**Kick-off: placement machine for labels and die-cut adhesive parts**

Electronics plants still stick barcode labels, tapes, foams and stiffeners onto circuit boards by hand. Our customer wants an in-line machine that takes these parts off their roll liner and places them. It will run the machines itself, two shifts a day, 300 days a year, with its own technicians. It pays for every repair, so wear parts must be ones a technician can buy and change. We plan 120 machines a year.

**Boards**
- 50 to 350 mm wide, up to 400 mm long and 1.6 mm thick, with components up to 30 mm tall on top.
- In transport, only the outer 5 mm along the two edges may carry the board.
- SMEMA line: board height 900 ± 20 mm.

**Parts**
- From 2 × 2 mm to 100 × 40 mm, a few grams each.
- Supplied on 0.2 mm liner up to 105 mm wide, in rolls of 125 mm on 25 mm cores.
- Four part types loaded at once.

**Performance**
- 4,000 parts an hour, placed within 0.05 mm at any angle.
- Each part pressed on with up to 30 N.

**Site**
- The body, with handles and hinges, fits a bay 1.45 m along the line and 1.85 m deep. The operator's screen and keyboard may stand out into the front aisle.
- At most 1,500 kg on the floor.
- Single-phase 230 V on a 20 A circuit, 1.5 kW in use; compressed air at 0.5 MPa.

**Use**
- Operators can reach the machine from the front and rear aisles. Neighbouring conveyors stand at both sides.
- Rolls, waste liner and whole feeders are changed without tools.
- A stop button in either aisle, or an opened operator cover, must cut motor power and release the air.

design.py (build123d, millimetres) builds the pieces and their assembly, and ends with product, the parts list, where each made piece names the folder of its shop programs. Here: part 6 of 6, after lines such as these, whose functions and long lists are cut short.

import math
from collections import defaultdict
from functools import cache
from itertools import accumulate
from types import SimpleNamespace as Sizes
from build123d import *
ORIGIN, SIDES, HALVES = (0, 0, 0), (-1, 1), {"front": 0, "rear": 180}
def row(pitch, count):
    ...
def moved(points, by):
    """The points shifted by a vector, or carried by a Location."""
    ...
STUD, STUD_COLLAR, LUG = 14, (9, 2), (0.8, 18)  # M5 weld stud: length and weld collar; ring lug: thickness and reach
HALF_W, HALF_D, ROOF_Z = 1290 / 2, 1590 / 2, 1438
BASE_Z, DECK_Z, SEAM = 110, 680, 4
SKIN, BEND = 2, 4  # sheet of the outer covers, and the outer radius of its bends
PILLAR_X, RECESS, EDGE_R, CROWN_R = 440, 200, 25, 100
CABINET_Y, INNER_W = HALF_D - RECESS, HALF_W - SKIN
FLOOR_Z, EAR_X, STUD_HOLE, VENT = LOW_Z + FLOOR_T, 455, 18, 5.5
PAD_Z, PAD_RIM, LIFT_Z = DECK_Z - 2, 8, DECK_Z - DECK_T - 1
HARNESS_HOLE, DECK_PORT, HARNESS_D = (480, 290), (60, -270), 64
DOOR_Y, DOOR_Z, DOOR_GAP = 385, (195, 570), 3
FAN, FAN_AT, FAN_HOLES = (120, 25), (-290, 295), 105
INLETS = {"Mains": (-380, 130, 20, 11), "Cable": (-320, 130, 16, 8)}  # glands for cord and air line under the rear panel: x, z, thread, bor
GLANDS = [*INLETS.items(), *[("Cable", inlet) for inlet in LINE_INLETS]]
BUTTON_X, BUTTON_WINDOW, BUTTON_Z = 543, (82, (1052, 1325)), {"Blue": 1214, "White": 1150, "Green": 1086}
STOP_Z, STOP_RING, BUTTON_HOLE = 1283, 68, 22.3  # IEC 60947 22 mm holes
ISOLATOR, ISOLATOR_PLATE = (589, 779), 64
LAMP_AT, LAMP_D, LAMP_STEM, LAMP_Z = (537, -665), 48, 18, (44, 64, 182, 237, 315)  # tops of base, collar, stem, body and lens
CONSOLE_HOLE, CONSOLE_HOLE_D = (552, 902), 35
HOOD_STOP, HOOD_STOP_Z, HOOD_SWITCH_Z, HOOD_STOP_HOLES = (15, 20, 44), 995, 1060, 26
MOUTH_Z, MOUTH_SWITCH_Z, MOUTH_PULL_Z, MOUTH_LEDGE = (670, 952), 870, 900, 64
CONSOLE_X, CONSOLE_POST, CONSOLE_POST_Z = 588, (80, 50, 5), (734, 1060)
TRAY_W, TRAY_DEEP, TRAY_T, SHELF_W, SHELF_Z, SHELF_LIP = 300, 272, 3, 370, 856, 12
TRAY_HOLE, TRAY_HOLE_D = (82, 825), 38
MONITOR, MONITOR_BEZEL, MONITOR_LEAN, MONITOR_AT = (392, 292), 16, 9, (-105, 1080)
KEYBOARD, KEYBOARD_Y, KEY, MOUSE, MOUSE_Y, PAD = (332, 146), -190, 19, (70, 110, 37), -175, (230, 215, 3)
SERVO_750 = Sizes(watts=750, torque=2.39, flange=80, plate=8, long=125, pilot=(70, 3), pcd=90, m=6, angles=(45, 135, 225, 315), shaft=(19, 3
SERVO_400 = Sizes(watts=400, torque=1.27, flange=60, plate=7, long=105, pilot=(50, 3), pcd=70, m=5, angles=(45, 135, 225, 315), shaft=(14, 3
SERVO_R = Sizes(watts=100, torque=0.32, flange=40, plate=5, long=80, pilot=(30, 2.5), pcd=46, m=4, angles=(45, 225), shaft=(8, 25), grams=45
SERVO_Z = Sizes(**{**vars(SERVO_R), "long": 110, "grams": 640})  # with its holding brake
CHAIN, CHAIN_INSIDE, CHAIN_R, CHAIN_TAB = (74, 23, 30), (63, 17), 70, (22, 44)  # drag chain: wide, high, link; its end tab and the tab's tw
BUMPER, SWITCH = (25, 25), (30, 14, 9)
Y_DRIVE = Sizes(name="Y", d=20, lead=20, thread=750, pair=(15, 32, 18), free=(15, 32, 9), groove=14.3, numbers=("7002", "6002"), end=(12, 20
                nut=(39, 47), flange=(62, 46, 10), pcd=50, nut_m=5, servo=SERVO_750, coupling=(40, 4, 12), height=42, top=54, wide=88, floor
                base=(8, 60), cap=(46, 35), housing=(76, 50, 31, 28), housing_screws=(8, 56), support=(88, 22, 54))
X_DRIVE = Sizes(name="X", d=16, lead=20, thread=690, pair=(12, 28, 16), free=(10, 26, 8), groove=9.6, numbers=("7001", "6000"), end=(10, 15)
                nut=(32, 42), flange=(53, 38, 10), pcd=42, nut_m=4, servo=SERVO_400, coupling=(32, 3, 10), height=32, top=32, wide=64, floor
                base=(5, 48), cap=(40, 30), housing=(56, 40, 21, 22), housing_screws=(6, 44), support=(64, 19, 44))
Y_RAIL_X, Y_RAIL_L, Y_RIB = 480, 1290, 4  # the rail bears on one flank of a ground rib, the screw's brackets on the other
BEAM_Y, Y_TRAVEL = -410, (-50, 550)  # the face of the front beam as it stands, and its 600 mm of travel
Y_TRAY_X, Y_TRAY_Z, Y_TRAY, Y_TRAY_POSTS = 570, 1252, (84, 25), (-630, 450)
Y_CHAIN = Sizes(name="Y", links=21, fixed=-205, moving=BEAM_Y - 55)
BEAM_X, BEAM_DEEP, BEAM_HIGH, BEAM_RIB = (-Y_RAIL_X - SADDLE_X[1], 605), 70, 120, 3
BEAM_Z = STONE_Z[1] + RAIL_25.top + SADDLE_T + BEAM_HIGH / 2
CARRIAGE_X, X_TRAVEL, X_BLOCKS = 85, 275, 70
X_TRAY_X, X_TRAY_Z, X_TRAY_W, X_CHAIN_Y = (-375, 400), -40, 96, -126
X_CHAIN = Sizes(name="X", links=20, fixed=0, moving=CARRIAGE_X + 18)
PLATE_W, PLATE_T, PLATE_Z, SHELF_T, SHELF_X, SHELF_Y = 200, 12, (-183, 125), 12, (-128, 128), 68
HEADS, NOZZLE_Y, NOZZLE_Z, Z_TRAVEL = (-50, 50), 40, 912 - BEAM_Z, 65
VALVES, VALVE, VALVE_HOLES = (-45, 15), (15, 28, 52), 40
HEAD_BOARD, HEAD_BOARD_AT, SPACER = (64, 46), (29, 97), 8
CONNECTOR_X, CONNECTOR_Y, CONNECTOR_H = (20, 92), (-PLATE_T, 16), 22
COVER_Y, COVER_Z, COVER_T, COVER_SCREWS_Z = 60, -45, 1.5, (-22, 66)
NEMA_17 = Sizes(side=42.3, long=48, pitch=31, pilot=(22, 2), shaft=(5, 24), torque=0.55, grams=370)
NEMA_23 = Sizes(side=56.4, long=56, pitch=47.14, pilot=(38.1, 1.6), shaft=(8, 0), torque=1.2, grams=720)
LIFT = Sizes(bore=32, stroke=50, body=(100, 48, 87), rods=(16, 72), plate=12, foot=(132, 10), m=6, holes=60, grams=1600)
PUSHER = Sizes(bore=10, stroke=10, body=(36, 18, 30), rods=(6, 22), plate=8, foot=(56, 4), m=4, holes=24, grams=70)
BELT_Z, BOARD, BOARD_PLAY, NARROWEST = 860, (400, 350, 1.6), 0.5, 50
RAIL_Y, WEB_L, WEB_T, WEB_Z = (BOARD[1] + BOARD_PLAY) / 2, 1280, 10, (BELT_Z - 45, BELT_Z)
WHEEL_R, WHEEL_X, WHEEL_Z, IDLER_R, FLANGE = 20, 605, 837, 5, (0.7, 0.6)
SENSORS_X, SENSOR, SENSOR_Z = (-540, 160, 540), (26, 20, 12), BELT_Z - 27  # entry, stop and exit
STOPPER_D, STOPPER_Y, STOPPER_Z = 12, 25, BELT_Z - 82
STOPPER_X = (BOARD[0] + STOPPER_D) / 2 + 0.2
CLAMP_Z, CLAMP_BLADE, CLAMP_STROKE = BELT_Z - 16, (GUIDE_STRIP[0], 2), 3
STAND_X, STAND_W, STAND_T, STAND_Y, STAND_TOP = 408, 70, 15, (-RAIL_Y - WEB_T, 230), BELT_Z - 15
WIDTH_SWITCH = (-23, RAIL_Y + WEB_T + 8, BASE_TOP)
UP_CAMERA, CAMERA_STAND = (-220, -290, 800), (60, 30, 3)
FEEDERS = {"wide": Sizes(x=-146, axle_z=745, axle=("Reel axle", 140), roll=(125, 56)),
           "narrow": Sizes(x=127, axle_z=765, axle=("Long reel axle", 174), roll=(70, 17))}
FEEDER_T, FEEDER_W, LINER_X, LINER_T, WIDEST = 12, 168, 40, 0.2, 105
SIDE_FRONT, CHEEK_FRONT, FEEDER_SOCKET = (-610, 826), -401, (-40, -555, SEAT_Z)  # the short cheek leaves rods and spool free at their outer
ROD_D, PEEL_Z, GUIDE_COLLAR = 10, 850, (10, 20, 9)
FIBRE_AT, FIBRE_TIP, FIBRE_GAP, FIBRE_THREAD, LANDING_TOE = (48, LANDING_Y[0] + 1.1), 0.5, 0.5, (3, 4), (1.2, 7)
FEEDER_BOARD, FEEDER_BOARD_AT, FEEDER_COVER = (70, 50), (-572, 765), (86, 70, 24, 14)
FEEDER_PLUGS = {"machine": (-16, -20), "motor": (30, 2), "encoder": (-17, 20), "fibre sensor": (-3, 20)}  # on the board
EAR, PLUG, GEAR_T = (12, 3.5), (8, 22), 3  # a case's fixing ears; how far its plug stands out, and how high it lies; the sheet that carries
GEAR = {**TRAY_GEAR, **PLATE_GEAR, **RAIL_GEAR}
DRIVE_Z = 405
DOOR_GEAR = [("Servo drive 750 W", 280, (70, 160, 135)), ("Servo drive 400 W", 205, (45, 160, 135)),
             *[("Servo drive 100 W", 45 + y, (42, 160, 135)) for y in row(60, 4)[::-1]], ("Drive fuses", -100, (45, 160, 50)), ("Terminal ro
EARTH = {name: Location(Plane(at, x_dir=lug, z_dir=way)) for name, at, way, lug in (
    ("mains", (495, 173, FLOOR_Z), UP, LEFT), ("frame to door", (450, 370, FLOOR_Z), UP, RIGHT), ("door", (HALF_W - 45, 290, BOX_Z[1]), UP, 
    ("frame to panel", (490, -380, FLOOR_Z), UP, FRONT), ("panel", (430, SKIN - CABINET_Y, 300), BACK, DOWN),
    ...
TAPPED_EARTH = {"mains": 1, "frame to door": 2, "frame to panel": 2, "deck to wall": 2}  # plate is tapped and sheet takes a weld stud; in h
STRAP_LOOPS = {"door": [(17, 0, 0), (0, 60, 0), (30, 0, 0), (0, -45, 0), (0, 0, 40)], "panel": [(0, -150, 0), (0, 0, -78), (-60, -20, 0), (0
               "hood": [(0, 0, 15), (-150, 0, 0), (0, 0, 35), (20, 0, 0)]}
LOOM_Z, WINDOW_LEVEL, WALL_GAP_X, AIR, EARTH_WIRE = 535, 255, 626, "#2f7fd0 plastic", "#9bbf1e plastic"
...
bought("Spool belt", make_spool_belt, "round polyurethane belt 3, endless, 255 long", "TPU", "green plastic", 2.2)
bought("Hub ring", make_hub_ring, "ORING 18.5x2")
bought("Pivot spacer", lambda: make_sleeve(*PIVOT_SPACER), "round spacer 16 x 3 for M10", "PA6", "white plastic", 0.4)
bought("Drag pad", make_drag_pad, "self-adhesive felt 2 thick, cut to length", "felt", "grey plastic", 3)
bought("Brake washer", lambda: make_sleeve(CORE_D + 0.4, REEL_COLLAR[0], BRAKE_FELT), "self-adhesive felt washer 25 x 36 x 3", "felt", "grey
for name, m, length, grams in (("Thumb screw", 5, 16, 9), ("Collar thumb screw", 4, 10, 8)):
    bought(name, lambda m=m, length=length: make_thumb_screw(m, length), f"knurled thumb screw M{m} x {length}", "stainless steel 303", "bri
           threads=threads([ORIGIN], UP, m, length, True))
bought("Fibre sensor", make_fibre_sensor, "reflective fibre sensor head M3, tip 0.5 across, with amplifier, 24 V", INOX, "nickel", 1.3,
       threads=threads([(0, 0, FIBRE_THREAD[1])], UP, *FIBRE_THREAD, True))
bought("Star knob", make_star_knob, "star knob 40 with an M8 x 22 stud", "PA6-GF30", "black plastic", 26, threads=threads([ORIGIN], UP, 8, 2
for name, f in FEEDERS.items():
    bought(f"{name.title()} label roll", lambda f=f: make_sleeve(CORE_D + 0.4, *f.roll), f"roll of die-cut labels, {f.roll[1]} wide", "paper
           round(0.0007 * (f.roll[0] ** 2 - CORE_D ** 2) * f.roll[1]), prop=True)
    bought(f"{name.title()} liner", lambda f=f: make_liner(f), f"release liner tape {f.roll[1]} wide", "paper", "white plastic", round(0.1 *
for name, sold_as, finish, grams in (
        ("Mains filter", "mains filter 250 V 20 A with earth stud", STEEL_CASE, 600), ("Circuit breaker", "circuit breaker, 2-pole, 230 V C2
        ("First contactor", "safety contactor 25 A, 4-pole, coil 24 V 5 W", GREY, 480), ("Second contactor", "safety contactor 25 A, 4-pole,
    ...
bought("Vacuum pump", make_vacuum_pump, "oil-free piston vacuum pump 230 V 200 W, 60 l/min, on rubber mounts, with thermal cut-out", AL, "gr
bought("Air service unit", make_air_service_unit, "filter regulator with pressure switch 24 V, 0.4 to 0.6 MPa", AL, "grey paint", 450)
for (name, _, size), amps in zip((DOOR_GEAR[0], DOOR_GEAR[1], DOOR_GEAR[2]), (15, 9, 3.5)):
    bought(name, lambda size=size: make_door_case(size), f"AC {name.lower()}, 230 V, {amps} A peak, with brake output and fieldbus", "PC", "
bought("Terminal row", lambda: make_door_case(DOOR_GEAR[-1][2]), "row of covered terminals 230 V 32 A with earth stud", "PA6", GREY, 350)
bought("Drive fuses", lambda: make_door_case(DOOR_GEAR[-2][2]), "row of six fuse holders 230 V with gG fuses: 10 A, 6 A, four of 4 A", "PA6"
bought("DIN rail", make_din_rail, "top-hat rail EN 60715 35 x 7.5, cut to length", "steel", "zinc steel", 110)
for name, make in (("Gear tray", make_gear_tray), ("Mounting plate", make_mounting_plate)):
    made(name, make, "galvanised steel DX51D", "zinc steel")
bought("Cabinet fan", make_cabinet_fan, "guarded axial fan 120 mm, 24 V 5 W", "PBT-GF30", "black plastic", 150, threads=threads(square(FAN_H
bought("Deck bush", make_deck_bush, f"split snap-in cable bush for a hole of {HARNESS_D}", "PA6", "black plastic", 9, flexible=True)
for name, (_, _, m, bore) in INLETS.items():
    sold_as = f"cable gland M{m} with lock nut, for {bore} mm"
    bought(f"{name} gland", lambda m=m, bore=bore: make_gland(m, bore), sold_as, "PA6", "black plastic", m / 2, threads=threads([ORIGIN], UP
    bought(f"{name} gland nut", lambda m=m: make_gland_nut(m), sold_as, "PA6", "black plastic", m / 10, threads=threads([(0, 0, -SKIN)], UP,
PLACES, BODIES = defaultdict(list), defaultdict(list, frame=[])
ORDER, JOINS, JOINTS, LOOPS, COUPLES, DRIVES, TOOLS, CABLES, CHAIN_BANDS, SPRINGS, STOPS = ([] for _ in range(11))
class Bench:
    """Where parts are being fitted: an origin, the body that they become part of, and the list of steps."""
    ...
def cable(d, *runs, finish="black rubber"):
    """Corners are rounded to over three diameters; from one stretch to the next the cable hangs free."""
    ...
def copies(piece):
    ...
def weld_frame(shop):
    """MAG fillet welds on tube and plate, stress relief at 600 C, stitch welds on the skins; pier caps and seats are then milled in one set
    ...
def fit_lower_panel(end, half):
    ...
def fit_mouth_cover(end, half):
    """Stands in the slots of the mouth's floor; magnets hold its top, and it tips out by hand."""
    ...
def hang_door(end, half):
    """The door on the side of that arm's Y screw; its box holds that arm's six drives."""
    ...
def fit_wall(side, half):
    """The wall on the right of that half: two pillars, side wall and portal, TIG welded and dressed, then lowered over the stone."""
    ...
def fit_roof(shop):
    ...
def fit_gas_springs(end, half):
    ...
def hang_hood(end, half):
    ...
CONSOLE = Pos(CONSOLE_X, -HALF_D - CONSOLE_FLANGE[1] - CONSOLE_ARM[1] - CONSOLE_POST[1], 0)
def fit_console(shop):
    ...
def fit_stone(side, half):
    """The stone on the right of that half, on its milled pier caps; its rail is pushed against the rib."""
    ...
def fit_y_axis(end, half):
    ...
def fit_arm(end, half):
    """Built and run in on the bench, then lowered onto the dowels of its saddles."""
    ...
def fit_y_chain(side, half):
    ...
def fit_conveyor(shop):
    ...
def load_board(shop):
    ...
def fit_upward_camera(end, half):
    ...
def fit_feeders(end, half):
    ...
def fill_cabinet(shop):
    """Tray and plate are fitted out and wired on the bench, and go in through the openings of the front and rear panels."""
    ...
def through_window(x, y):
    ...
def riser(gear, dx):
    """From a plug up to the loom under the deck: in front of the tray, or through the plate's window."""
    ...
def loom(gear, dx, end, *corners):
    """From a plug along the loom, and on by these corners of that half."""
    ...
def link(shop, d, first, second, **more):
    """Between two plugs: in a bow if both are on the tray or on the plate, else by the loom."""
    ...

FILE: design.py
def wire_cabinet(shop):
    for d, first, second in (
            # 230 V
            (8, ("Circuit breaker", -8), ("Mains filter", -15)), (8, ("Mains filter", 0), ("First contactor", 10)), (8, ("First contactor", -10), ("Second contactor", 10)),
            (8, ("Second contactor", -10), ("Branch breakers", -10)), (8, ("Mains filter", 15), ("Branch breakers", 27)), (6, ("Branch breakers", 20), ("Power supply 24 V", 45)),
            (6, ("Power supply 24 V", -45), ("Power supply 12 V", 20)), (6, ("Branch breakers", 13), ("Computer", 120)), (6, ("Branch breakers", 4), ("Vacuum pump", 40)),
            # 24 V and 12 V
            (7, ("Power supply 24 V", 25), ("Fuse terminals", 22)), (7, ("Power supply 24 V", 10), ("First contactor", -2)), (7, ("First contactor", 4), ("Second contactor", -3)),
            (7, ("Second contactor", 3), ("Fuse terminals", 15)), (6, ("Fuse terminals", -22), ("Stepper driver", 35)), (6, ("Fuse terminals", -15), ("Input-output unit", 42)),
            (4, ("Fuse terminals", -9), ("Input-output unit", 35)), (4, ("Fuse terminals", 9), ("Safety relay", 0)), (4, ("Power supply 12 V", -20), ("Computer", 100)),
            # Signals
            (4, ("Safety relay", 4), ("Second contactor", -16)), (4, ("Safety relay", -4), ("First contactor", 16)), (4, ("Safety relay", 6), ("Dump valve", 0)),
            (4, ("Safety relay", -6), ("Input-output unit", 28)), (5, ("Computer", -60), ("Input-output unit", 20)), (5, ("Computer", 60), ("Stepper driver", 20)),
            (5, ("Input-output unit", 5), ("Valve island", -25)), (4, ("Input-output unit", -5), ("Air service unit", -20))):
        link(shop, d, first, second)
    link(shop, 6, ("Air service unit", -8), ("Dump valve", 12), finish=AIR)
    link(shop, 6, ("Dump valve", -12), ("Valve island", 25), finish=AIR)
    mains, air, upstream, downstream, network = ([(-x, CABINET_Y + 80, z), (-x, CABINET_Y - 50, z), *through_window(-x, CABINET_Y - 50)] for _, (x, z, _, _) in GLANDS)
    cable(INLETS["Cable"][3], shop.run(*air, *riser("Air service unit", 15)[::-1]), finish=AIR)
    cable(INLETS["Cable"][3], shop.run(*network, *riser("Computer", -140)[::-1]))
    for lead in (upstream, downstream):
        cable(INLETS["Cable"][3], shop.run(*lead[:3], *riser("Input-output unit", lead[0][0] - GEAR["Input-output unit"][0])[1::-1]))
    hole_x, hole_y = (-v for v in HARNESS_HOLE)
    feed, switched = ([(hole_x + dx, hole_y - 15, z), (-WALL_GAP_X, hole_y - 15, z), (-WALL_GAP_X, -560, z), (dx - ISOLATOR[0], -660, ISOLATOR[1]), (dx - ISOLATOR[0], 62 - HALF_D, ISOLATOR[1])]
                      for dx, z in ((-10, 730), (10, 745)))
    cable(INLETS["Mains"][3], shop.run(*mains, (*feed[0][:2], LOOM_Z), *feed))
    cable(INLETS["Mains"][3], loom("Circuit breaker", 8, shop, *switched))
    lug, way = lug_end("mains"), riser("Mains filter", 7)[:3]
    cable(4, shop.run(*way, (way[0][0], *lug[1:]), lug), finish=EARTH_WIRE)


def lug_end(stud, further=0):
    return Bench(EARTH[stud]).point((LUG[1] + further, 0, STUD_COLLAR[1] * (stud not in TAPPED_EARTH) + 3))


def wire_earth(end, half):
    """Straps from the frame to door, panel and wall, and on from the wall to roof, hood and chain tray."""
    for first, second, body in (("frame to door", "door", f"{half} arm's door"), ("frame to panel", "panel", "frame"), ("deck to wall", "wall to deck", "frame"),
                                ("wall to roof", "roof", "frame"), ("wall to hood", "hood", f"{half} hood")):
        loop = accumulate(map(Vector, [lug_end(first), *STRAP_LOOPS[second]])) if second in STRAP_LOOPS else (lug_end(first), lug_end(first, 10))
        cable(4, end.run(*loop), end.on(body).run(lug_end(second, 10), lug_end(second)), finish=EARTH_WIRE)
    wall, tray, over = lug_end("wall to tray"), lug_end("tray"), Y_TRAY_Z + 2 * Y_TRAY[1]
    cable(4, end.run(wall, (*wall[:2], over), (tray[0], wall[1], over), (tray[0], wall[1], tray[2]), tray), finish=EARTH_WIRE)


def through_hinge(end, door, lane, *corners):
    """From the door's gear to its hinge, and down in a loop that twists as the door opens."""
    x, y = HALF_W - 32 - lane, DOOR_Y - 26 + lane / 2
    return (end.on(door).run(*corners, (HALF_W - 120, y, corners[-1][2]), (x, y, corners[-1][2]), (x, y, DRIVE_Z + 50)),
            [(HALF_W - 60 - lane, DOOR_Y + 10, 270), (HALF_W - 60 - lane, DOOR_Y + 10, FLOOR_Z + 20)])


def drive_plug(k, dx=0):
    _, y, (_, long, _) = DOOR_GEAR[k]
    x = HALF_W - (120 if k < len(MOTOR_LEADS) else 35) + dx
    return [(x, y, DRIVE_Z + long / 2 + PLUG[0]), (x, y, DRIVE_Z + long / 2 + 45)]


def wire_door(end, half):
    door, fuses, terminals = end.on(f"{half} arm's door"), len(DOOR_GEAR) - 2, len(DOOR_GEAR) - 1
    top = drive_plug(0)[1][2]
    cable(9, door.run(*drive_plug(terminals), *drive_plug(fuses)[::-1]))
    for k, d in enumerate((8, 7, 6, 6, 6, 6)):
        cable(d, door.run(*drive_plug(fuses), (HALF_W - 95, DOOR_GEAR[fuses][1], top), *drive_plug(k, 25)[::-1]))
    cable(3, door.run(*drive_plug(terminals), (HALF_W - 90, DOOR_GEAR[terminals][1], top), (HALF_W - 90, FAN_AT[0], top), (HALF_W - 25, FAN_AT[0], top), (HALF_W - 25, FAN_AT[0], FAN_AT[1] + FAN[0] / 2)))
    feed = [*drive_plug(terminals), (HALF_W - 120, DOOR_GEAR[terminals][1], top)]
    for d, gear, dx, lane, start in ((9, "Branch breakers", -27 if half == "front" else -18, 3, feed), (5, "Fuse terminals", 0, 38, feed), (5, "Computer", 90, 43, drive_plug(0, 12))):
        inside, loop = through_hinge(end, door.body, lane, *start)
        body, corners = loom(gear, dx, end, (460, 240, loop[1][2]), *loop[::-1])
        cable(d, inside, (body, corners[::-1]))


def wire_arm(end, half):
    door, (hole_x, hole_y), low = f"{half} arm's door", HARNESS_HOLE, FLOOR_Z + 20
    arm, carriage = end.on(f"{half} arm"), end.on(f"{half} carriage").at(BEAM * CARRIAGE)
    middle = CHAIN[1] / 2

    def up_the_wall(dx, dy, top):
        return [(hole_x + dx, hole_y + dy, 770), (WALL_GAP_X, hole_y + dy, 770), (WALL_GAP_X, hole_y + dy, top)]

    def from_drive(motor, way):
        k, lane = MOTOR_LEADS[motor]
        inside, loop = through_hinge(end, door, lane, *drive_plug(k))
        return [inside, end.run(*loop, (*way[0][:2], low), *way)]

    socket = moved([servo_socket(SERVO_750)], Y_SCREW * Pos(0, 0, motor_face(Y_DRIVE)))[0]
    cable(9, *from_drive("Y motor", [*up_the_wall(-10, 22, socket[2] + 45), (*socket[:2], socket[2] + 45), socket]))
    for name, (d, lane) in CHAIN_LANES.items():
        x, tray = Y_TRAY_X - lane, Y_TRAY_Z + SKIN + middle
        top = tray + 2 * CHAIN_R
        way = [*up_the_wall(0, 0.8 * lane, tray + 60), (x, hole_y - 80, tray + 60), (x, hole_y - 180, tray), (x, Y_CHAIN.fixed - CHAIN[2], tray)]
        runs = from_drive(name, way) if name in MOTOR_LEADS else [loom({"vacuum": "Vacuum pump", "head camera": "Computer"}.get(name, "Input-output unit"), -20, end, *way)]
        start = (x, Y_CHAIN.moving - CHAIN[2], top)
        if name == "X motor":
            sx, sy, sz = moved([servo_socket(SERVO_400)], BEAM * X_SCREW * Pos(0, 0, motor_face(X_DRIVE)))[0]
            cable(d, *runs, arm.run(start, (x, sy + 35, top), (sx - 60, sy + 35, top), (sx - 60, sy + 35, sz), (sx, sy + 35, sz), (sx, sy, sz)))
            continue
        back, lower, y = BEAM_Y + X_CHAIN_Y + lane, BEAM_Z + X_TRAY_Z + middle, X_CHAIN_Y - CARRIAGE.position.Y + lane
        upper, front, above = X_TRAY_Z + middle + 2 * CHAIN_R, BEAM_Y + 25 - lane, BEAM_Z + 110 + lane
        over = [start, (x, front, top), (Y_RAIL_X, front, top), (Y_RAIL_X, front, above), (Y_RAIL_X, back, above)]
        if name == "limit switches":  # the two are in series
            behind = BEAM_Y - BEAM_DEEP - 6
            near, far = ([(sx, behind, sz), (sx, sy + 4.5, sz), (sx, sy + 4.5, BEAM_Z + SWITCH[1] / 2)] for sx, sy, sz in moved(SWITCH_LEADS, BEAM))
            cable(d, *runs, arm.run(*over, (Y_RAIL_X, back, near[0][2]), (Y_RAIL_X - 30, behind, near[0][2]), *near))
            cable(d, arm.run(*near[::-1], *far))
            continue
        runs.append(arm.run(*over, (Y_RAIL_X, back, lower), (X_CHAIN.fixed - CHAIN[2], back, lower)))
        inlet = sum(CONNECTOR_X) / 2 + lane
        runs.append(carriage.run((X_CHAIN.moving - CARRIAGE_X - CHAIN[2], y, upper), (70, y, upper), (inlet, y, 180), (inlet, -2, 180), (inlet, -2, PLATE_Z[1] + CONNECTOR_H)))
        cable(d, *runs, **({"finish": AIR} if name == "vacuum" else {}))
    for place in Y_SWITCHES:
        sx, sy, sz = moved([(0, 0, SWITCH[2] / 2)], Y_SCREW * place)[0]
        cable(3, loom("Input-output unit", -15, end, *up_the_wall(-15, -15, sz), (WALL_GAP_X, sy, sz), (sx + SWITCH[1] / 2, sy, sz)))
    wire_heads(carriage, half)


def wire_heads(carriage, half):
    sockets = [[(x, 10, PLATE_Z[1] + CONNECTOR_H), (x, 10, 165)] for x in (sum(CONNECTOR_X) / 2 + dx for dx in row(7, 8))]
    heads, signals, camera = (sockets[:3], sockets[4:7]), sockets[3], sockets[7]
    board_x, board_z = HEAD_BOARD_AT
    plugs, inner = [(board_x + x, 16, board_z - 17.5) for x in (-13, 3, 17)], COVER_Y - 9
    cable(5, carriage.run(*signals, (board_x, 45, 165), (board_x, 45, board_z + 17.5), (board_x, 16, board_z + 17.5)))
    for k, (s, x, valve, (px, py, pz), (lift, turn, vacuum)) in enumerate(zip(SIDES, HEADS, VALVES, plugs, heads), 1):
        sx, sy, sz = moved([servo_socket(SERVO_Z)], Pos(x, 0, 0) * Z_MOTOR)[0]
        cable(5, carriage.run(*lift, (sx, sy, 165), (sx, sy, sz)))
        sx, sy, sz = moved([servo_socket(SERVO_R)], Pos(x, 0, 0) * r_motor_place(s))[0]
        cable(5, carriage.run(*turn, (s * 90, inner, 165), (s * 90, inner, -60), (sx, sy + 18, -80), (sx, sy + 18, sz), (sx, sy, sz)))
        cable(3, carriage.run((px, py, pz), (px, 32, pz), (px, 32, 58), (valve, 22, 40), (valve, 22, VALVE_HOLES / 2 - 4)))
        cable(4, carriage.run(*vacuum, (70, inner, 165), (70, inner, 70), (valve, inner, 40), (valve, inner, 8), (valve, VALVE[1] + 6, 8)), finish=AIR)
        aside = x + s * 32
        cable(4, carriage.run((valve, VALVE[1] + 6, -8), (valve, inner, -8), (aside, inner, -8), (aside, inner, 70)),
              carriage.on(f"{half} head {k} slider").run((x, NOZZLE_Y, ARM_Z[1] + 34), (x, NOZZLE_Y, ARM_Z[1] + 24)), finish=AIR)
    cable(4, carriage.run(*camera, (0, NOZZLE_Y, 165), (0, NOZZLE_Y, SHELF_Z_TOP + 82)))
    (px, py, pz), light = plugs[2], SHELF_Z_LOW - 9
    cable(3, carriage.run((px, py, pz), (px, 32, pz), (-8, 32, pz), (-8, inner, -60), (0, 85, -80), (0, 85, light), (0, NOZZLE_Y + 27, light)))


def wire_deck(end, half):
    (port_x, port_y), (cx, cy, cz), low = DECK_PORT, UP_CAMERA, DECK_Z + 20
    cable(4, loom("Computer", 20, end, (port_x - 15, port_y - 10, low - 4), (cx, cy, low - 4), (cx, cy, cz - 85)))
    cable(3, loom("Input-output unit", -25, end, (port_x - 15, port_y, low), (cx + 65, cy, low), (cx + 65, cy, cz + 10), (cx + 45, cy, cz + 10)))
    for f in FEEDERS.values():
        station, (sx, sy, sz), (edge, board) = end.at(Pos(f.x, 0, 0)), FEEDER_SOCKET, (FEEDER_BOARD_AT[0] + FEEDER_BOARD[1] / 2, FEEDER_BOARD_AT[1])
        way, top = riser("Input-output unit", -35), station.point((sx, sy, PAD_Z))
        if half == "rear":  # these sockets lie on the plate's own side
            way = [*way[:2], (way[0][0], top[1], WINDOW_LEVEL), (way[0][0], top[1], LOOM_Z)]
        cable(6, Bench().run(*way, (*top[:2], LOOM_Z), top))
        cable(5, station.run((sx, sy, sz + 32), (sx, *FEEDER_LEAD), (-16, *FEEDER_LEAD)))
        mx, my, mz = moved([stepper_socket(NEMA_17)], FEEDER_MOTOR)[0]
        motor, encoder, fibre = moved([(*FEEDER_PLUGS[name], SPACER + 10) for name in ("motor", "encoder", "fibre sensor")], FEEDER_BOARD_PLACE)
        over, middle, beside = motor[0], FEEDER_BOARD_AT[0], my - 5
        cable(4, station.run(motor, (over, edge + 16, motor[2]), (-3, edge + 35, motor[2]), (-3, my, 715), (mx, my, 715), (mx, my, mz)))
        cable(3, station.run(encoder, (over, middle, board + 30), (over, edge + 16, board + 30), (-3, edge + 35, board + 30), (-3, beside, 725), (mx, beside, 725), (mx, beside, mz)))
        cable(2, station.run((*FIBRE_AT, PEEL_Z - FEEDER_T - 11), (*FIBRE_AT, 810), (FIBRE_AT[0], -320, 790), (-3, -320, 790), (-3, -350, 815), (-3, edge + 35, 815),
                             (over, edge + 16, board + 35), (over, middle + 5, board + 35), (over, middle - 5, fibre[2]), fibre))
    rail = end.on("frame" if half == "front" else "rear rail").at(Pos(0, -RAIL_Y, 0))
    sx, sy, sz = moved([stepper_socket(NEMA_17)], BELT_MOTOR)[0]
    to_end = [(port_x + 15, port_y, low), (sx - 110, port_y, low), (sx - 110, 60, low), (sx - 50, 60, low), (sx - 50, -80, low)]
    if half == "front":
        cable(5, loom("Stepper driver", 0, end, to_end[0], (sx, port_y, low), (sx, sy - RAIL_Y, low + 60), (sx, sy - RAIL_Y, sz)))
        for x in SENSORS_X:
            cable(3, loom("Input-output unit", -42, end, (port_x, port_y + 20, low - 6), (x, port_y + 20, low - 6), (x, 14 - RAIL_Y, low - 6), (x, 14 - RAIL_Y, SENSOR_Z - SENSOR[2] / 2)))
        for d, gear, lane, finish in CYLINDER_LINES:
            x, y, z = STOPPER_X + PUSHER.body[0] / 2, STOPPER_Y - RAIL_Y + lane, STOPPER_Z + 18 + lane
            cable(d, loom(gear, 15 + lane, end, (port_x + 8 + lane, port_y + 10, low), (x + 30, y, low), (x + 30, y, z), (x, y, z)), finish=finish)
            cable(d, loom(gear, lane, end, (port_x - 8 + lane, port_y + 10, low), (4 * lane, -80, low), (4 * lane, -LIFT.body[1] / 2, low)), finish=finish)
        sx, sy, sz = moved([stepper_socket(NEMA_23)], Pos(STAND_X, 0, 0) * STAND_PLACES[1] * WIDTH_MOTOR)[0]
        cable(5, loom("Stepper driver", -15, end, (HARNESS_HOLE[0] - 22, HARNESS_HOLE[1], low + 4), (sx, sy, low + 4), (sx, sy, sz)))
        x, y, z = moved([WIDTH_SWITCH], (STAND_X - SWITCH[1] / 2, 10, SWITCH[2] / 2))[0]
        cable(3, loom("Input-output unit", 12, end, (-port_x, -port_y - 15, z), (0, 225, z), (x - 30, 225, z), (x - 30, y, z), (x, y, z)))
    else:  # these hang in a loop from the middle of the rail's travel
        cable(5, loom("Stepper driver", -30, end, *to_end), rail.run((sx, sy, sz - 40), (sx, sy, sz)))
        for d, gear, lane, finish in CYLINDER_LINES:
            y, z = -WEB_T - 20 + lane, CLAMP_Z + 11
            cable(d, loom(gear, lane - 15, end, *moved(to_end, (-12 - lane, 12 + lane, 0))),
                  rail.run((sx - 60, y - 25, sz - 40), (sx - 60, y - 25, z), (60, y - 25, z), (60, y, CLAMP_Z), (PUSHER.body[0] / 2, y, CLAMP_Z)), finish=finish)


def wire_pillars(end, half):
    (hole_x, hole_y), inside, face = HARNESS_HOLE, -700, SKIN - HALF_D + 47

    def to_pillar(side, z, x):
        return [(side * (hole_x + 15), side * hole_y, z), (side * (WALL_GAP_X - 8), side * hole_y, z), (side * (WALL_GAP_X - 8), inside, z), (x, inside, z + 100)]

    for gear, z, lane in (("Safety relay", STOP_Z, 0), *(("Input-output unit", z, 5 * k) for k, z in enumerate(BUTTON_Z.values(), 1))):
        cable(4, loom(gear, 2 + lane, end, *to_pillar(-1, 700 + lane, -BUTTON_X)[:3], (-BUTTON_X, inside - lane, 800), (-BUTTON_X, inside - lane, z), (-BUTTON_X, face, z)))
    cable(6, loom("Input-output unit", 28, end, *to_pillar(1, 730, LAMP_AT[0]), (LAMP_AT[0], inside, 1300), (*LAMP_AT, 1380), (*LAMP_AT, ROOF_Z + LAMP_Z[2] + 20)))
    x, y = PILLAR_X - HOOD_STOP[0] / 2, hood_stop_holes(0)[0][1] + HOOD_STOP[1] / 2
    cable(4, loom("Safety relay", -2, end, (hole_x - 15, hole_y - 15, DECK_Z + 14), (x + 14.5, hole_y - 50, DECK_Z + 14), (x + 14.5, -560, DECK_Z + 14), (x, -580, HOOD_SWITCH_Z), (x, y, HOOD_SWITCH_Z)))
    # The mouth cover's switch is in series with the hood's
    cable(4, end.run((x, y, HOOD_SWITCH_Z - 15), (x, y + 40, HOOD_SWITCH_Z - 15), (x, y + 40, MOUTH_SWITCH_Z), (x, y, MOUTH_SWITCH_Z)))
    if half == "front":
        x, z = CONSOLE_HOLE[0] - 8, CONSOLE_HOLE[1]
        desk, out = end.at(CONSOLE), [(x, -HALF_D - 10, z), (x, -HALF_D - 45, z), (x - 20, -HALF_D - 95, z), (x - 20, CONSOLE.position.Y - 10, z)]
        back = end.on("monitor").at(CONSOLE * Pos(0, CONSOLE_POST[1] / 2, 0) * MONITOR_PLACE)
        cable(7, loom("Computer", 0, end, *to_pillar(1, 745, x)[:3], (x, inside, z), *out), back.run((-50, -11, -140), (-50, -11, 50 - MONITOR[1] / 2)))
        # The leads of keyboard and mouse run with the monitor's as one cable up to the pillar's hole
        cable(3, end.run(*out, desk.point((-40, -90, SHELF_Z + 12)), desk.point((-40, KEYBOARD[1] / 2 + KEYBOARD_Y, SHELF_Z + 12))))
        hole = (TRAY_HOLE[0], TRAY_HOLE[1])
        cable(3, end.run(*out, *[desk.point(p) for p in ((-40, -40, SHELF_Z + 8), (hole[0], -40, SHELF_Z + 8), (hole[0], 20, SHELF_Z + 8), (hole[0], 20, hole[1]), (hole[0], -20, hole[1]),
                                                           (hole[0], -60, CONSOLE_POST_Z[0] + 12), (2, -90, CONSOLE_POST_Z[0] + 12), (2, MOUSE[1] / 2 + MOUSE_Y - 1, CONSOLE_POST_Z[0] + 12))]))


def assemble():
    shop = Bench()

    def on_both_halves(*fits):
        for fit in fits:
            for half, angle in HALVES.items():
                fit(shop.at(Rot(0, 0, angle)), half)

    weld_frame(shop)
    fill_cabinet(shop)
    fit_conveyor(shop)
    on_both_halves(fit_upward_camera, fit_feeders, fit_stone, fit_y_axis, fit_arm, fit_y_chain, fit_wall)
    fit_roof(shop)
    on_both_halves(fit_gas_springs, hang_door, fit_lower_panel, hang_hood, fit_mouth_cover)
    fit_console(shop)
    load_board(shop)
    wire_cabinet(shop)
    on_both_halves(wire_earth, wire_door, wire_arm, wire_deck, wire_pillars)


def on_first_quill(z):
    return Bench(BEAM * CARRIAGE * QUILL).point((HEADS[0], 0, z))

def work_cycle():
    """Each head picks a part from its feeder, shows it to the camera and sets it on the board; then the board leaves."""
    def arms(seconds, moves, **more):
        return {"move": {**{f"{half} {axis}": round(value, 1) for half in HALVES for axis, value in moves.items()}, **more}, "seconds": seconds}

    def dip(head, z):
        return [arms(0.25, {f"head {head} Z": z + 0.3 - BEAM_Z - NOZZLE_Z}), arms(0.2, {f"head {head} Z": 0})]

    nozzle_y, steps, run_out = BEAM_Y + CARRIAGE.position.Y + NOZZLE_Y, [], 420
    for head, (x, f) in enumerate(zip(HEADS, FEEDERS.values()), 1):
        steps += [arms(0.5, {"X": f.x + LINER_X + f.roll[1] / 2 - CARRIAGE_X - x, f"feeder {head}": -90}, lift=LIFT.stroke, clamp=-0.2), *dip(head, PEEL_Z)]
    for head, x in enumerate(HEADS, 1):
        steps.append(arms(0.5 / head, {"X": UP_CAMERA[0] - CARRIAGE_X - x, "Y": UP_CAMERA[1] - nozzle_y, f"head {head} R": 90 * head}))
    for head, (x, y) in enumerate(((-120, -70), (90, -130)), 1):
        steps += [arms(0.5, {"X": x - CARRIAGE_X - HEADS[head - 1], "Y": y - nozzle_y}), *dip(head, BELT_Z + BOARD[2])]
    belts = round(math.degrees(run_out / WHEEL_R))
    return steps + [arms(0.6, dict.fromkeys(("X", "Y", "head 1 R", "head 2 R"), 0), lift=0, clamp=0, stopper=-PUSHER.stroke),
                    {"move": {"board": run_out, "front belt": belts, "rear belt": -belts}, "seconds": 1}]


if __name__ == "__main__":
    assemble()
    assembly = Compound(children=[
        *copies("Bottom rail"),  # Bottom rail
        *copies("Cross rail"),  # Cross rail
        *copies("Post"),  # Post
        *copies("Floor plate"),  # Floor plate
        *copies("Top rail"),  # Top rail
        *copies("Lift rail"),  # Lift rail
        *copies("Deck"),  # Deck
        *copies("Foot plate"),  # Foot plate
        *copies("Pier"),  # Pier
        *copies("Pier cap"),  # Pier cap
        *copies("Upstand"),  # Upstand
        *copies("Earth lug"),  # Earth lug
        *copies("Cap screw M5x8"),  # Cap screw M5x8
        *copies("Front fascia"),  # Front fascia
        *copies("Panel ledge"),  # Panel ledge
        *copies("Sill"),  # Sill
        *copies("Mouth floor"),  # Mouth floor
        *copies("Leg cheek"),  # Leg cheek
        *copies("Right leg skin"),  # Right leg skin
        *copies("Left leg skin"),  # Left leg skin
        *copies("Rear fascia"),  # Rear fascia
        *copies("Door jamb"),  # Door jamb
        *copies("Spring boss"),  # Spring boss
        *copies("Side sheet"),  # Side sheet
        *copies("Door keeper"),  # Door keeper
        *copies("Door stop"),  # Door stop
        *copies("Foot base"),  # Foot base
        *copies("Foot stud"),  # Foot stud
        *copies("Foot nut"),  # Foot nut
        *copies("Deck bush"),  # Deck bush
        *copies("Dowel 6x24"),  # Dowel 6x24
        *copies("Gear tray"),  # Gear tray
        *copies("Mounting plate"),  # Mounting plate
        *copies("DIN rail"),  # DIN rail
        *copies("Button screw M4x6"),  # Button screw M4x6
        *copies("Circuit breaker"),  # Circuit breaker
        *copies("First contactor"),  # First contactor
        *copies("Safety relay"),  # Safety relay
        *copies("Second contactor"),  # Second contactor
        *copies("Branch breakers"),  # Branch breakers
        *copies("Fuse terminals"),  # Fuse terminals
        *copies("Computer"),  # Computer
        *copies("Valve island"),  # Valve island
        *copies("Dump valve"),  # Dump valve
        *copies("Air service unit"),  # Air service unit
        *copies("Vacuum pump"),  # Vacuum pump
        *copies("Cap screw M4x8"),  # Cap screw M4x8
        *copies("Button screw M6x12"),  # Button screw M6x12
        *copies("Mains filter"),  # Mains filter
        *copies("Power supply 24 V"),  # Power supply 24 V
        *copies("Power supply 12 V"),  # Power supply 12 V
        *copies("Stepper driver"),  # Stepper driver
        *copies("Input-output unit"),  # Input-output unit
        *copies("Mains gland"),  # Mains gland
        *copies("Mains gland nut"),  # Mains gland nut
        *copies("Cable gland"),  # Cable gland
        *copies("Cable gland nut"),  # Cable gland nut
        *copies("Conveyor stand"),  # Conveyor stand
        *copies("Small bearing outer ring"),  # Small bearing outer ring
        *copies("Small bearing inner ring"),  # Small bearing inner ring
        *copies("Guide shaft"),  # Guide shaft
        *copies("Stop collar"),  # Stop collar
        *copies("Cap screw M4x12"),  # Cap screw M4x12
        *copies("Rail carrier"),  # Rail carrier
        *copies("Lead screw"),  # Lead screw
        *copies("Linear bush"),  # Linear bush
        *copies("Lead nut"),  # Lead nut
        *copies("Conveyor base"),  # Conveyor base
        *copies("Cap screw M6x20"),  # Cap screw M6x20
        *copies("Width pulley"),  # Width pulley
        *copies("Set screw M3x4"),  # Set screw M3x4
        *copies("Cap screw M8x30"),  # Cap screw M8x30
        *copies("Width motor screw"),  # Width motor screw
        *copies("Width motor nut"),  # Width motor nut
        *copies("Width motor stand"),  # Width motor stand
        *copies("Width motor"),  # Width motor
        *copies("Cap screw M4x16"),  # Cap screw M4x16
        *copies("Home switch"),  # Home switch
        *copies("Cap screw M3x10"),  # Cap screw M3x10
        *copies("Tensioner bracket"),  # Tensioner bracket
        *copies("Width idler axle"),  # Width idler axle
        *copies("Width idler wheel"),  # Width idler wheel
        *copies("Nut M5"),  # Nut M5
        *copies("Cap screw M5x12"),  # Cap screw M5x12
        *copies("Width belt"),  # Width belt
        *copies("Lift cylinder"),  # Lift cylinder
        *copies("Lift cylinder plate"),  # Lift cylinder plate
        *copies("Cap screw M6x16"),  # Cap screw M6x16
        *copies("Lift table"),  # Lift table
        *copies("Sunk screw M6x16"),  # Sunk screw M6x16
        *copies("Support pin"),  # Support pin
        *copies("Magnet"),  # Magnet
        *copies("Conveyor rail"),  # Conveyor rail
        *copies("Belt guide"),  # Belt guide
        *copies("Cap screw M3x14"),  # Cap screw M3x14
        *copies("Stepper motor"),  # Stepper motor
        *copies("Stepper rotor"),  # Stepper rotor
        *copies("Belt wheel"),  # Belt wheel
        *copies("Set screw M3x5"),  # Set screw M3x5
        *copies("Belt idler axle"),  # Belt idler axle
        *copies("Belt idler wheel"),  # Belt idler wheel
        *copies("Conveyor belt"),  # Conveyor belt
        *copies("Guide strip"),  # Guide strip
        *copies("Button screw M3x8"),  # Button screw M3x8
        *copies("Board sensor"),  # Board sensor
        *copies("Cap screw M3x25"),  # Cap screw M3x25
        *copies("Stopper bracket"),  # Stopper bracket
        *copies("Stopper cylinder"),  # Stopper cylinder
        *copies("Stopper cylinder plate"),  # Stopper cylinder plate
        *copies("Stopper pin"),  # Stopper pin
        *copies("Cap screw M5x16"),  # Cap screw M5x16
        *copies("Clamp cylinder"),  # Clamp cylinder
        *copies("Clamp cylinder plate"),  # Clamp cylinder plate
        *copies("Clamp blade"),  # Clamp blade
        *copies("Camera stand"),  # Camera stand
        *copies("Camera"),  # Camera
        *copies("Upward ring light"),  # Upward ring light
        *copies("Cap screw M3x12"),  # Cap screw M3x12
        *copies("Feeder seat"),  # Feeder seat
        *copies("Feeder socket"),  # Feeder socket
        *copies("Feeder side plate"),  # Feeder side plate
        *copies("Feed roller"),  # Feed roller
        *copies("Set screw M4x10"),  # Set screw M4x10
        *copies("Feeder rod"),  # Feeder rod
        *copies("Blade bar"),  # Blade bar
        *copies("Landing plate"),  # Landing plate
        *copies("Fibre sensor"),  # Fibre sensor
        *copies("Peel blade"),  # Peel blade
        *copies("Drag plate"),  # Drag plate
        *copies("Drag pad"),  # Drag pad
        *copies("Drag spring"),  # Drag spring
        *copies("Drag post"),  # Drag post
        *copies("Guide collar"),  # Guide collar
        *copies("Set screw M4x5"),  # Set screw M4x5
        *copies("Collar thumb screw"),  # Collar thumb screw
        *copies("Spool hub"),  # Spool hub
        *copies("Dowel 2.5x8"),  # Dowel 2.5x8
        *copies("Hub ring"),  # Hub ring
        *copies("Spool axle"),  # Spool axle
        *copies("Waste spool"),  # Waste spool
        *copies("Pivot spacer"),  # Pivot spacer
        *copies("Nip yoke"),  # Nip yoke
        *copies("Pinch axle"),  # Pinch axle
        *copies("Pinch roller"),  # Pinch roller
        *copies("Button screw M4x10"),  # Button screw M4x10
        *copies("Nut M4"),  # Nut M4
        *copies("Spool belt"),  # Spool belt
        *copies("Feeder cheek"),  # Feeder cheek
        *copies("Nip spring"),  # Nip spring
        *copies("Feeder shoe"),  # Feeder shoe
        *copies("Spacer"),  # Spacer
        *copies("Feeder board"),  # Feeder board
        *copies("Cap screw M3x20"),  # Cap screw M3x20
        *copies("Feeder cover"),  # Feeder cover
        *copies("Grommet"),  # Grommet
        *copies("Reel arm"),  # Reel arm
        *copies("Reel axle"),  # Reel axle
        *copies("Cap screw M6x25"),  # Cap screw M6x25
        *copies("Reel collar"),  # Reel collar
        *copies("Set screw M5x10"),  # Set screw M5x10
        *copies("Reel disc"),  # Reel disc
        *copies("Wide label roll"),  # Wide label roll
        *copies("Brake washer"),  # Brake washer
        *copies("Thumb screw"),  # Thumb screw
        *copies("Wide liner"),  # Wide liner
        *copies("Star knob"),  # Star knob
        *copies("Long reel axle"),  # Long reel axle
        *copies("Narrow label roll"),  # Narrow label roll
        *copies("Narrow liner"),  # Narrow liner
        *copies("Granite beam"),  # Granite beam
        *copies("Cap screw M12x120"),  # Cap screw M12x120
        *copies("Y rail"),  # Y rail
        *copies("Y rail block"),  # Y rail block
        *copies("Saddle"),  # Saddle
        *copies("Bumper"),  # Bumper
        *copies("Arm buffer"),  # Arm buffer
        *copies("Dowel 8x24"),  # Dowel 8x24
        *copies("Y stop"),  # Y stop
        *copies("Cap screw M8x35"),  # Cap screw M8x35
        *copies("Y motor bracket"),  # Y motor bracket
        *copies("Limit switch"),  # Limit switch
        *copies("Y fixed bearing outer ring"),  # Y fixed bearing outer ring
        *copies("Y fixed bearing inner ring"),  # Y fixed bearing inner ring
        *copies("Y retainer"),  # Y retainer
        *copies("Y ball screw"),  # Y ball screw
        *copies("Y ball nut"),  # Y ball nut
        *copies("Y nut housing"),  # Y nut housing
        *copies("Cap screw M5x20"),  # Cap screw M5x20
        *copies("Y floating bearing outer ring"),  # Y floating bearing outer ring
        *copies("Y floating bearing inner ring"),  # Y floating bearing inner ring
        *copies("Y circlip"),  # Y circlip
        *copies("Y end support"),  # Y end support
        *copies("Y lock nut"),  # Y lock nut
        *copies("Y coupling"),  # Y coupling
        *copies("Y servo motor"),  # Y servo motor
        *copies("Y servo rotor"),  # Y servo rotor
        *copies("X beam"),  # X beam
        *copies("X motor bracket"),  # X motor bracket
        *copies("X fixed bearing outer ring"),  # X fixed bearing outer ring
        *copies("X fixed bearing inner ring"),  # X fixed bearing inner ring
        *copies("X retainer"),  # X retainer
        *copies("X ball screw"),  # X ball screw
        *copies("X ball nut"),  # X ball nut
        *copies("X nut housing"),  # X nut housing
        *copies("Cap screw M4x20"),  # Cap screw M4x20
        *copies("X floating bearing outer ring"),  # X floating bearing outer ring
        *copies("X floating bearing inner ring"),  # X floating bearing inner ring
        *copies("X circlip"),  # X circlip
        *copies("X end support"),  # X end support
        *copies("X lock nut"),  # X lock nut
        *copies("X coupling"),  # X coupling
        *copies("X servo motor"),  # X servo motor
        *copies("X servo rotor"),  # X servo rotor
        *copies("X rail"),  # X rail
        *copies("X rail block"),  # X rail block
        *copies("X chain tray"),  # X chain tray
        *copies("Carriage plate"),  # Carriage plate
        *copies("Dowel 4x16"),  # Dowel 4x16
        *copies("Head shelf"),  # Head shelf
        *copies("Chain arm"),  # Chain arm
        *copies("Z rail"),  # Z rail
        *copies("Spline support"),  # Spline support
        *copies("Spline nut"),  # Spline nut
        *copies("Z rail block"),  # Z rail block
        *copies("Z servo motor"),  # Z servo motor
        *copies("Z servo rotor"),  # Z servo rotor
        *copies("Motor pulley"),  # Motor pulley
        *copies("Z idler axle"),  # Z idler axle
        *copies("Z idler wheel"),  # Z idler wheel
        *copies("Z belt"),  # Z belt
        *copies("Slider"),  # Slider
        *copies("Quill bearing outer ring"),  # Quill bearing outer ring
        *copies("Quill bearing inner ring"),  # Quill bearing inner ring
        *copies("Belt clamp"),  # Belt clamp
        *copies("Spline pulley"),  # Spline pulley
        *copies("Spline shaft"),  # Spline shaft
        *copies("Rotary union rotor"),  # Rotary union rotor
        *copies("Rotary union housing"),  # Rotary union housing
        *copies("Cap screw M3x8"),  # Cap screw M3x8
        *copies("Nozzle holder"),  # Nozzle holder
        *copies("Nozzle"),  # Nozzle
        *copies("Suction pad"),  # Suction pad
        *copies("Fine nozzle"),  # Fine nozzle
        *copies("R servo motor"),  # R servo motor
        *copies("R servo rotor"),  # R servo rotor
        *copies("R belt"),  # R belt
        *copies("Head ring light"),  # Head ring light
        *copies("Vacuum valve"),  # Vacuum valve
        *copies("Head board"),  # Head board
        *copies("Head connector"),  # Head connector
        *copies("Head cover"),  # Head cover
        *copies("Button screw M3x6"),  # Button screw M3x6
        *copies("X drag chain fixed end"),  # X drag chain fixed end
        *copies("X drag chain moving end"),  # X drag chain moving end
        *copies("Cap screw M8x90"),  # Cap screw M8x90
        *copies("Set screw M8x30"),  # Set screw M8x30
        *copies("Tray post"),  # Tray post
        *copies("Y chain tray"),  # Y chain tray
        *copies("Weld stud"),  # Weld stud
        *copies("Cap screw M8x16"),  # Cap screw M8x16
        *copies("Chain riser"),  # Chain riser
        *copies("Y drag chain fixed end"),  # Y drag chain fixed end
        *copies("Y drag chain moving end"),  # Y drag chain moving end
        *copies("Side wall"),  # Side wall
        *copies("Console pillar"),  # Console pillar
        *copies("Button pillar"),  # Button pillar
        *copies("Button plate"),  # Button plate
        *copies("Console doubler"),  # Console doubler
        *copies("Portal"),  # Portal
        *copies("Mouth ledge"),  # Mouth ledge
        *copies("Mouth keeper"),  # Mouth keeper
        *copies("Clinch nut"),  # Clinch nut
        *copies("Corner cap"),  # Corner cap
        *copies("Hood stop"),  # Hood stop
        *copies("Hood switch"),  # Hood switch
        *copies("Lamp base"),  # Lamp base
        *copies("Lamp stem"),  # Lamp stem
        *copies("Lamp lens"),  # Lamp lens
        *copies("Cap screw M4x10"),  # Cap screw M4x10
        *copies("Emergency stop guard"),  # Emergency stop guard
        *copies("Emergency stop button"),  # Emergency stop button
        *copies("Contact block"),  # Contact block
        *copies("Button bezel"),  # Button bezel
        *copies("Blue button"),  # Blue button
        *copies("White button"),  # White button
        *copies("Green button"),  # Green button
        *copies("Console flange"),  # Console flange
        *copies("Console arm"),  # Console arm
        *copies("Console post"),  # Console post
        *copies("Button screw M5x12"),  # Button screw M5x12
        *copies("Side hatch"),  # Side hatch
        *copies("Button screw M5x8"),  # Button screw M5x8
        *copies("Lamp pillar"),  # Lamp pillar
        *copies("Isolator pillar"),  # Isolator pillar
        *copies("Isolator plate"),  # Isolator plate
        *copies("Isolator knob"),  # Isolator knob
        *copies("Isolator contacts"),  # Isolator contacts
        *copies("Roof"),  # Roof
        *copies("Gas spring tube"),  # Gas spring tube
        *copies("Gas spring rod"),  # Gas spring rod
        *copies("Spring pin"),  # Spring pin
        *copies("Side door"),  # Side door
        *copies("Electrical box"),  # Electrical box
        *copies("Flush pull"),  # Flush pull
        *copies("Servo drive 750 W"),  # Servo drive 750 W
        *copies("Servo drive 400 W"),  # Servo drive 400 W
        *copies("Servo drive 100 W"),  # Servo drive 100 W
        *copies("Drive fuses"),  # Drive fuses
        *copies("Terminal row"),  # Terminal row
        *copies("Cabinet fan"),  # Cabinet fan
        *copies("Lock barrel"),  # Lock barrel
        *copies("Lock nut"),  # Lock nut
        *copies("Lock cam"),  # Lock cam
        *copies("Hinge fixed leaf"),  # Hinge fixed leaf
        *copies("Hinge moving leaf"),  # Hinge moving leaf
        *copies("Button screw M5x16"),  # Button screw M5x16
        *copies("Button screw M5x10"),  # Button screw M5x10
        *copies("Catch housing"),  # Catch housing
        *copies("Catch magnet"),  # Catch magnet
        *copies("Lower panel"),  # Lower panel
        *copies("Mouth cover"),  # Mouth cover
        *copies("Hood"),  # Hood
        *copies("Hood cheek"),  # Hood cheek
        *copies("Hood boss"),  # Hood boss
        *copies("Hood magnet"),  # Hood magnet
        *copies("Window"),  # Window
        *copies("Window strip"),  # Window strip
        *copies("Window trim"),  # Window trim
        *copies("Hood handle"),  # Hood handle
        *copies("Mouse tray"),  # Mouse tray
        *copies("Keyboard shelf"),  # Keyboard shelf
        *copies("Mouse pad"),  # Mouse pad
        *copies("Mouse"),  # Mouse
        *copies("Keyboard"),  # Keyboard
        *copies("Keyboard keys"),  # Keyboard keys
        *copies("Swivel base"),  # Swivel base
        *copies("Swivel arm"),  # Swivel arm
        *copies("Monitor"),  # Monitor
        *copies("Monitor screen"),  # Monitor screen
        *copies("Work board"),  # Work board
    ])

    product = {
        "name": "T2D twin-gantry placement robot for labels and odd-form parts", "yearly": 120, "pieces": {name: PIECES[name] for name in PLACES},
        "bodies": BODIES, "joins": JOINS, "joints": JOINTS, "loops": LOOPS, "couples": COUPLES, "drives": DRIVES, "tools": TOOLS,
        "springs": SPRINGS, "stops": STOPS,
        # 230 V, 20 A (4.1 kW connected, 1.5 kW in use): cord 3G2.5 (11 mm) > M20 gland > isolator > breaker C20 > filter; 2.5 mm2 up to the branch breakers.
        # Earth: the cord's core runs with the others to the filter, then to its own screw in the floor plate; straps bond doors, panels, walls, roof, hoods and Y chain trays.
        #   Filter > branch C6 > computer (1.1 A) and both supplies (2.6 A), 0.75 mm2.
        #   Filter > two contactors in series > branch C6 > vacuum pump (1 A), 0.75 mm2; and > a branch C13 for each door, 1.5 mm2 > terminal row > drive fuses:
        #   Y servo, 750 W, 13 A peak, with encoder: fuse 10 A, 1.5 mm2, drive of 15 A, fixed 9 mm hybrid cable.
        #   X servo, 400 W, 8 A peak, with encoder: fuse 6 A, 1 mm2, drive of 9 A, 7 mm hybrid cable in the Y chain.
        #   Z servos with their brakes and R servos, 100 W, 3 A peak, with encoders: each a fuse 4 A, 0.75 mm2, a drive of 3.5 A with brake output,
        #   and its own 7 mm hybrid cable through both chains, at a radius of ten diameters; from the head connector on, the motor's own 5 mm lead.
        # 24 V, 20 A (Power supply 24 V), about 16 A at most; 2.5 mm2 to the fuse terminals, directly and through a third pole of both contactors:
        #   Switched, fuse 10 A, 1.5 mm2: Stepper driver; from it the belt steppers (2 A) and the width stepper (2.8 A) with their encoders, 5 mm cables.
        #   Switched, fuse 6 A, 1 mm2: the outputs of the Input-output unit that feed the valve island and the Feeder boards, by 6 mm cables to the sockets
        #   in the seats; on the boards the feeder steppers (1.5 A, one at a time), their encoders and fibre sensors.
        #   Fuses 2 A: Safety relay; each door's fan (0.2 A) and brakes (0.6 A), by a 5 mm cable to its terminal row; and the Input-output unit, for
        #   X and Y limit switches, width home switch, board sensors, pressure switch, the cylinders' end sensors, buttons, tower lamps and upward ring lights,
        #   by cables of 3 to 6 mm, and for the Head boards (0.75 A: vacuum valves, vacuum sensors, ring lights), by a 5 mm cable through both chains.
        #   Stop buttons and the switches of hoods and mouth covers: two channels into the Safety relay, whose outputs hold both contactors and the dump valve,
        #   so a stop cuts every motor, which its drive then brakes dynamically, and vents every cylinder.
        # 12 V, limited to 4.2 A (Power supply 12 V): monitor (1.5 A) and four cameras (0.25 A each), by 4 to 7 mm cables from the computer's ports. 5 V: keyboard and mouse, from USB.
        # Line: a SMEMA lead to each neighbour from the Input-output unit, and a network lead from the computer, each by an M16 gland under the rear panel.
        #   Their 14-pin and RJ45 couplers outside the machine are left off
        # Air, 0.5 MPa: gland > service unit > lockable shut-off and dump valve > valve island > lift, stopper and clamp.
        # Vacuum: pump > 6 mm tube in both chains > valves > rotary unions. Ties and push-in fittings are left off
        "cables": CABLES + CHAIN_BANDS, "order": ORDER, "show": work_cycle(),
        "spec": {"grams": 1300000, "volts": 230, "watts": 1500, "mates": [["Monitor-1", "VESA 75"]],
                 # The 0.6 bar in the quill is a vacuum
                 "flows": [{"of": "air", "bar": 0.6, "in": on_first_quill(NOZZLE_Z + 4), "out": on_first_quill(ARM_Z[1] + 22), "bore": 1.8}]}}
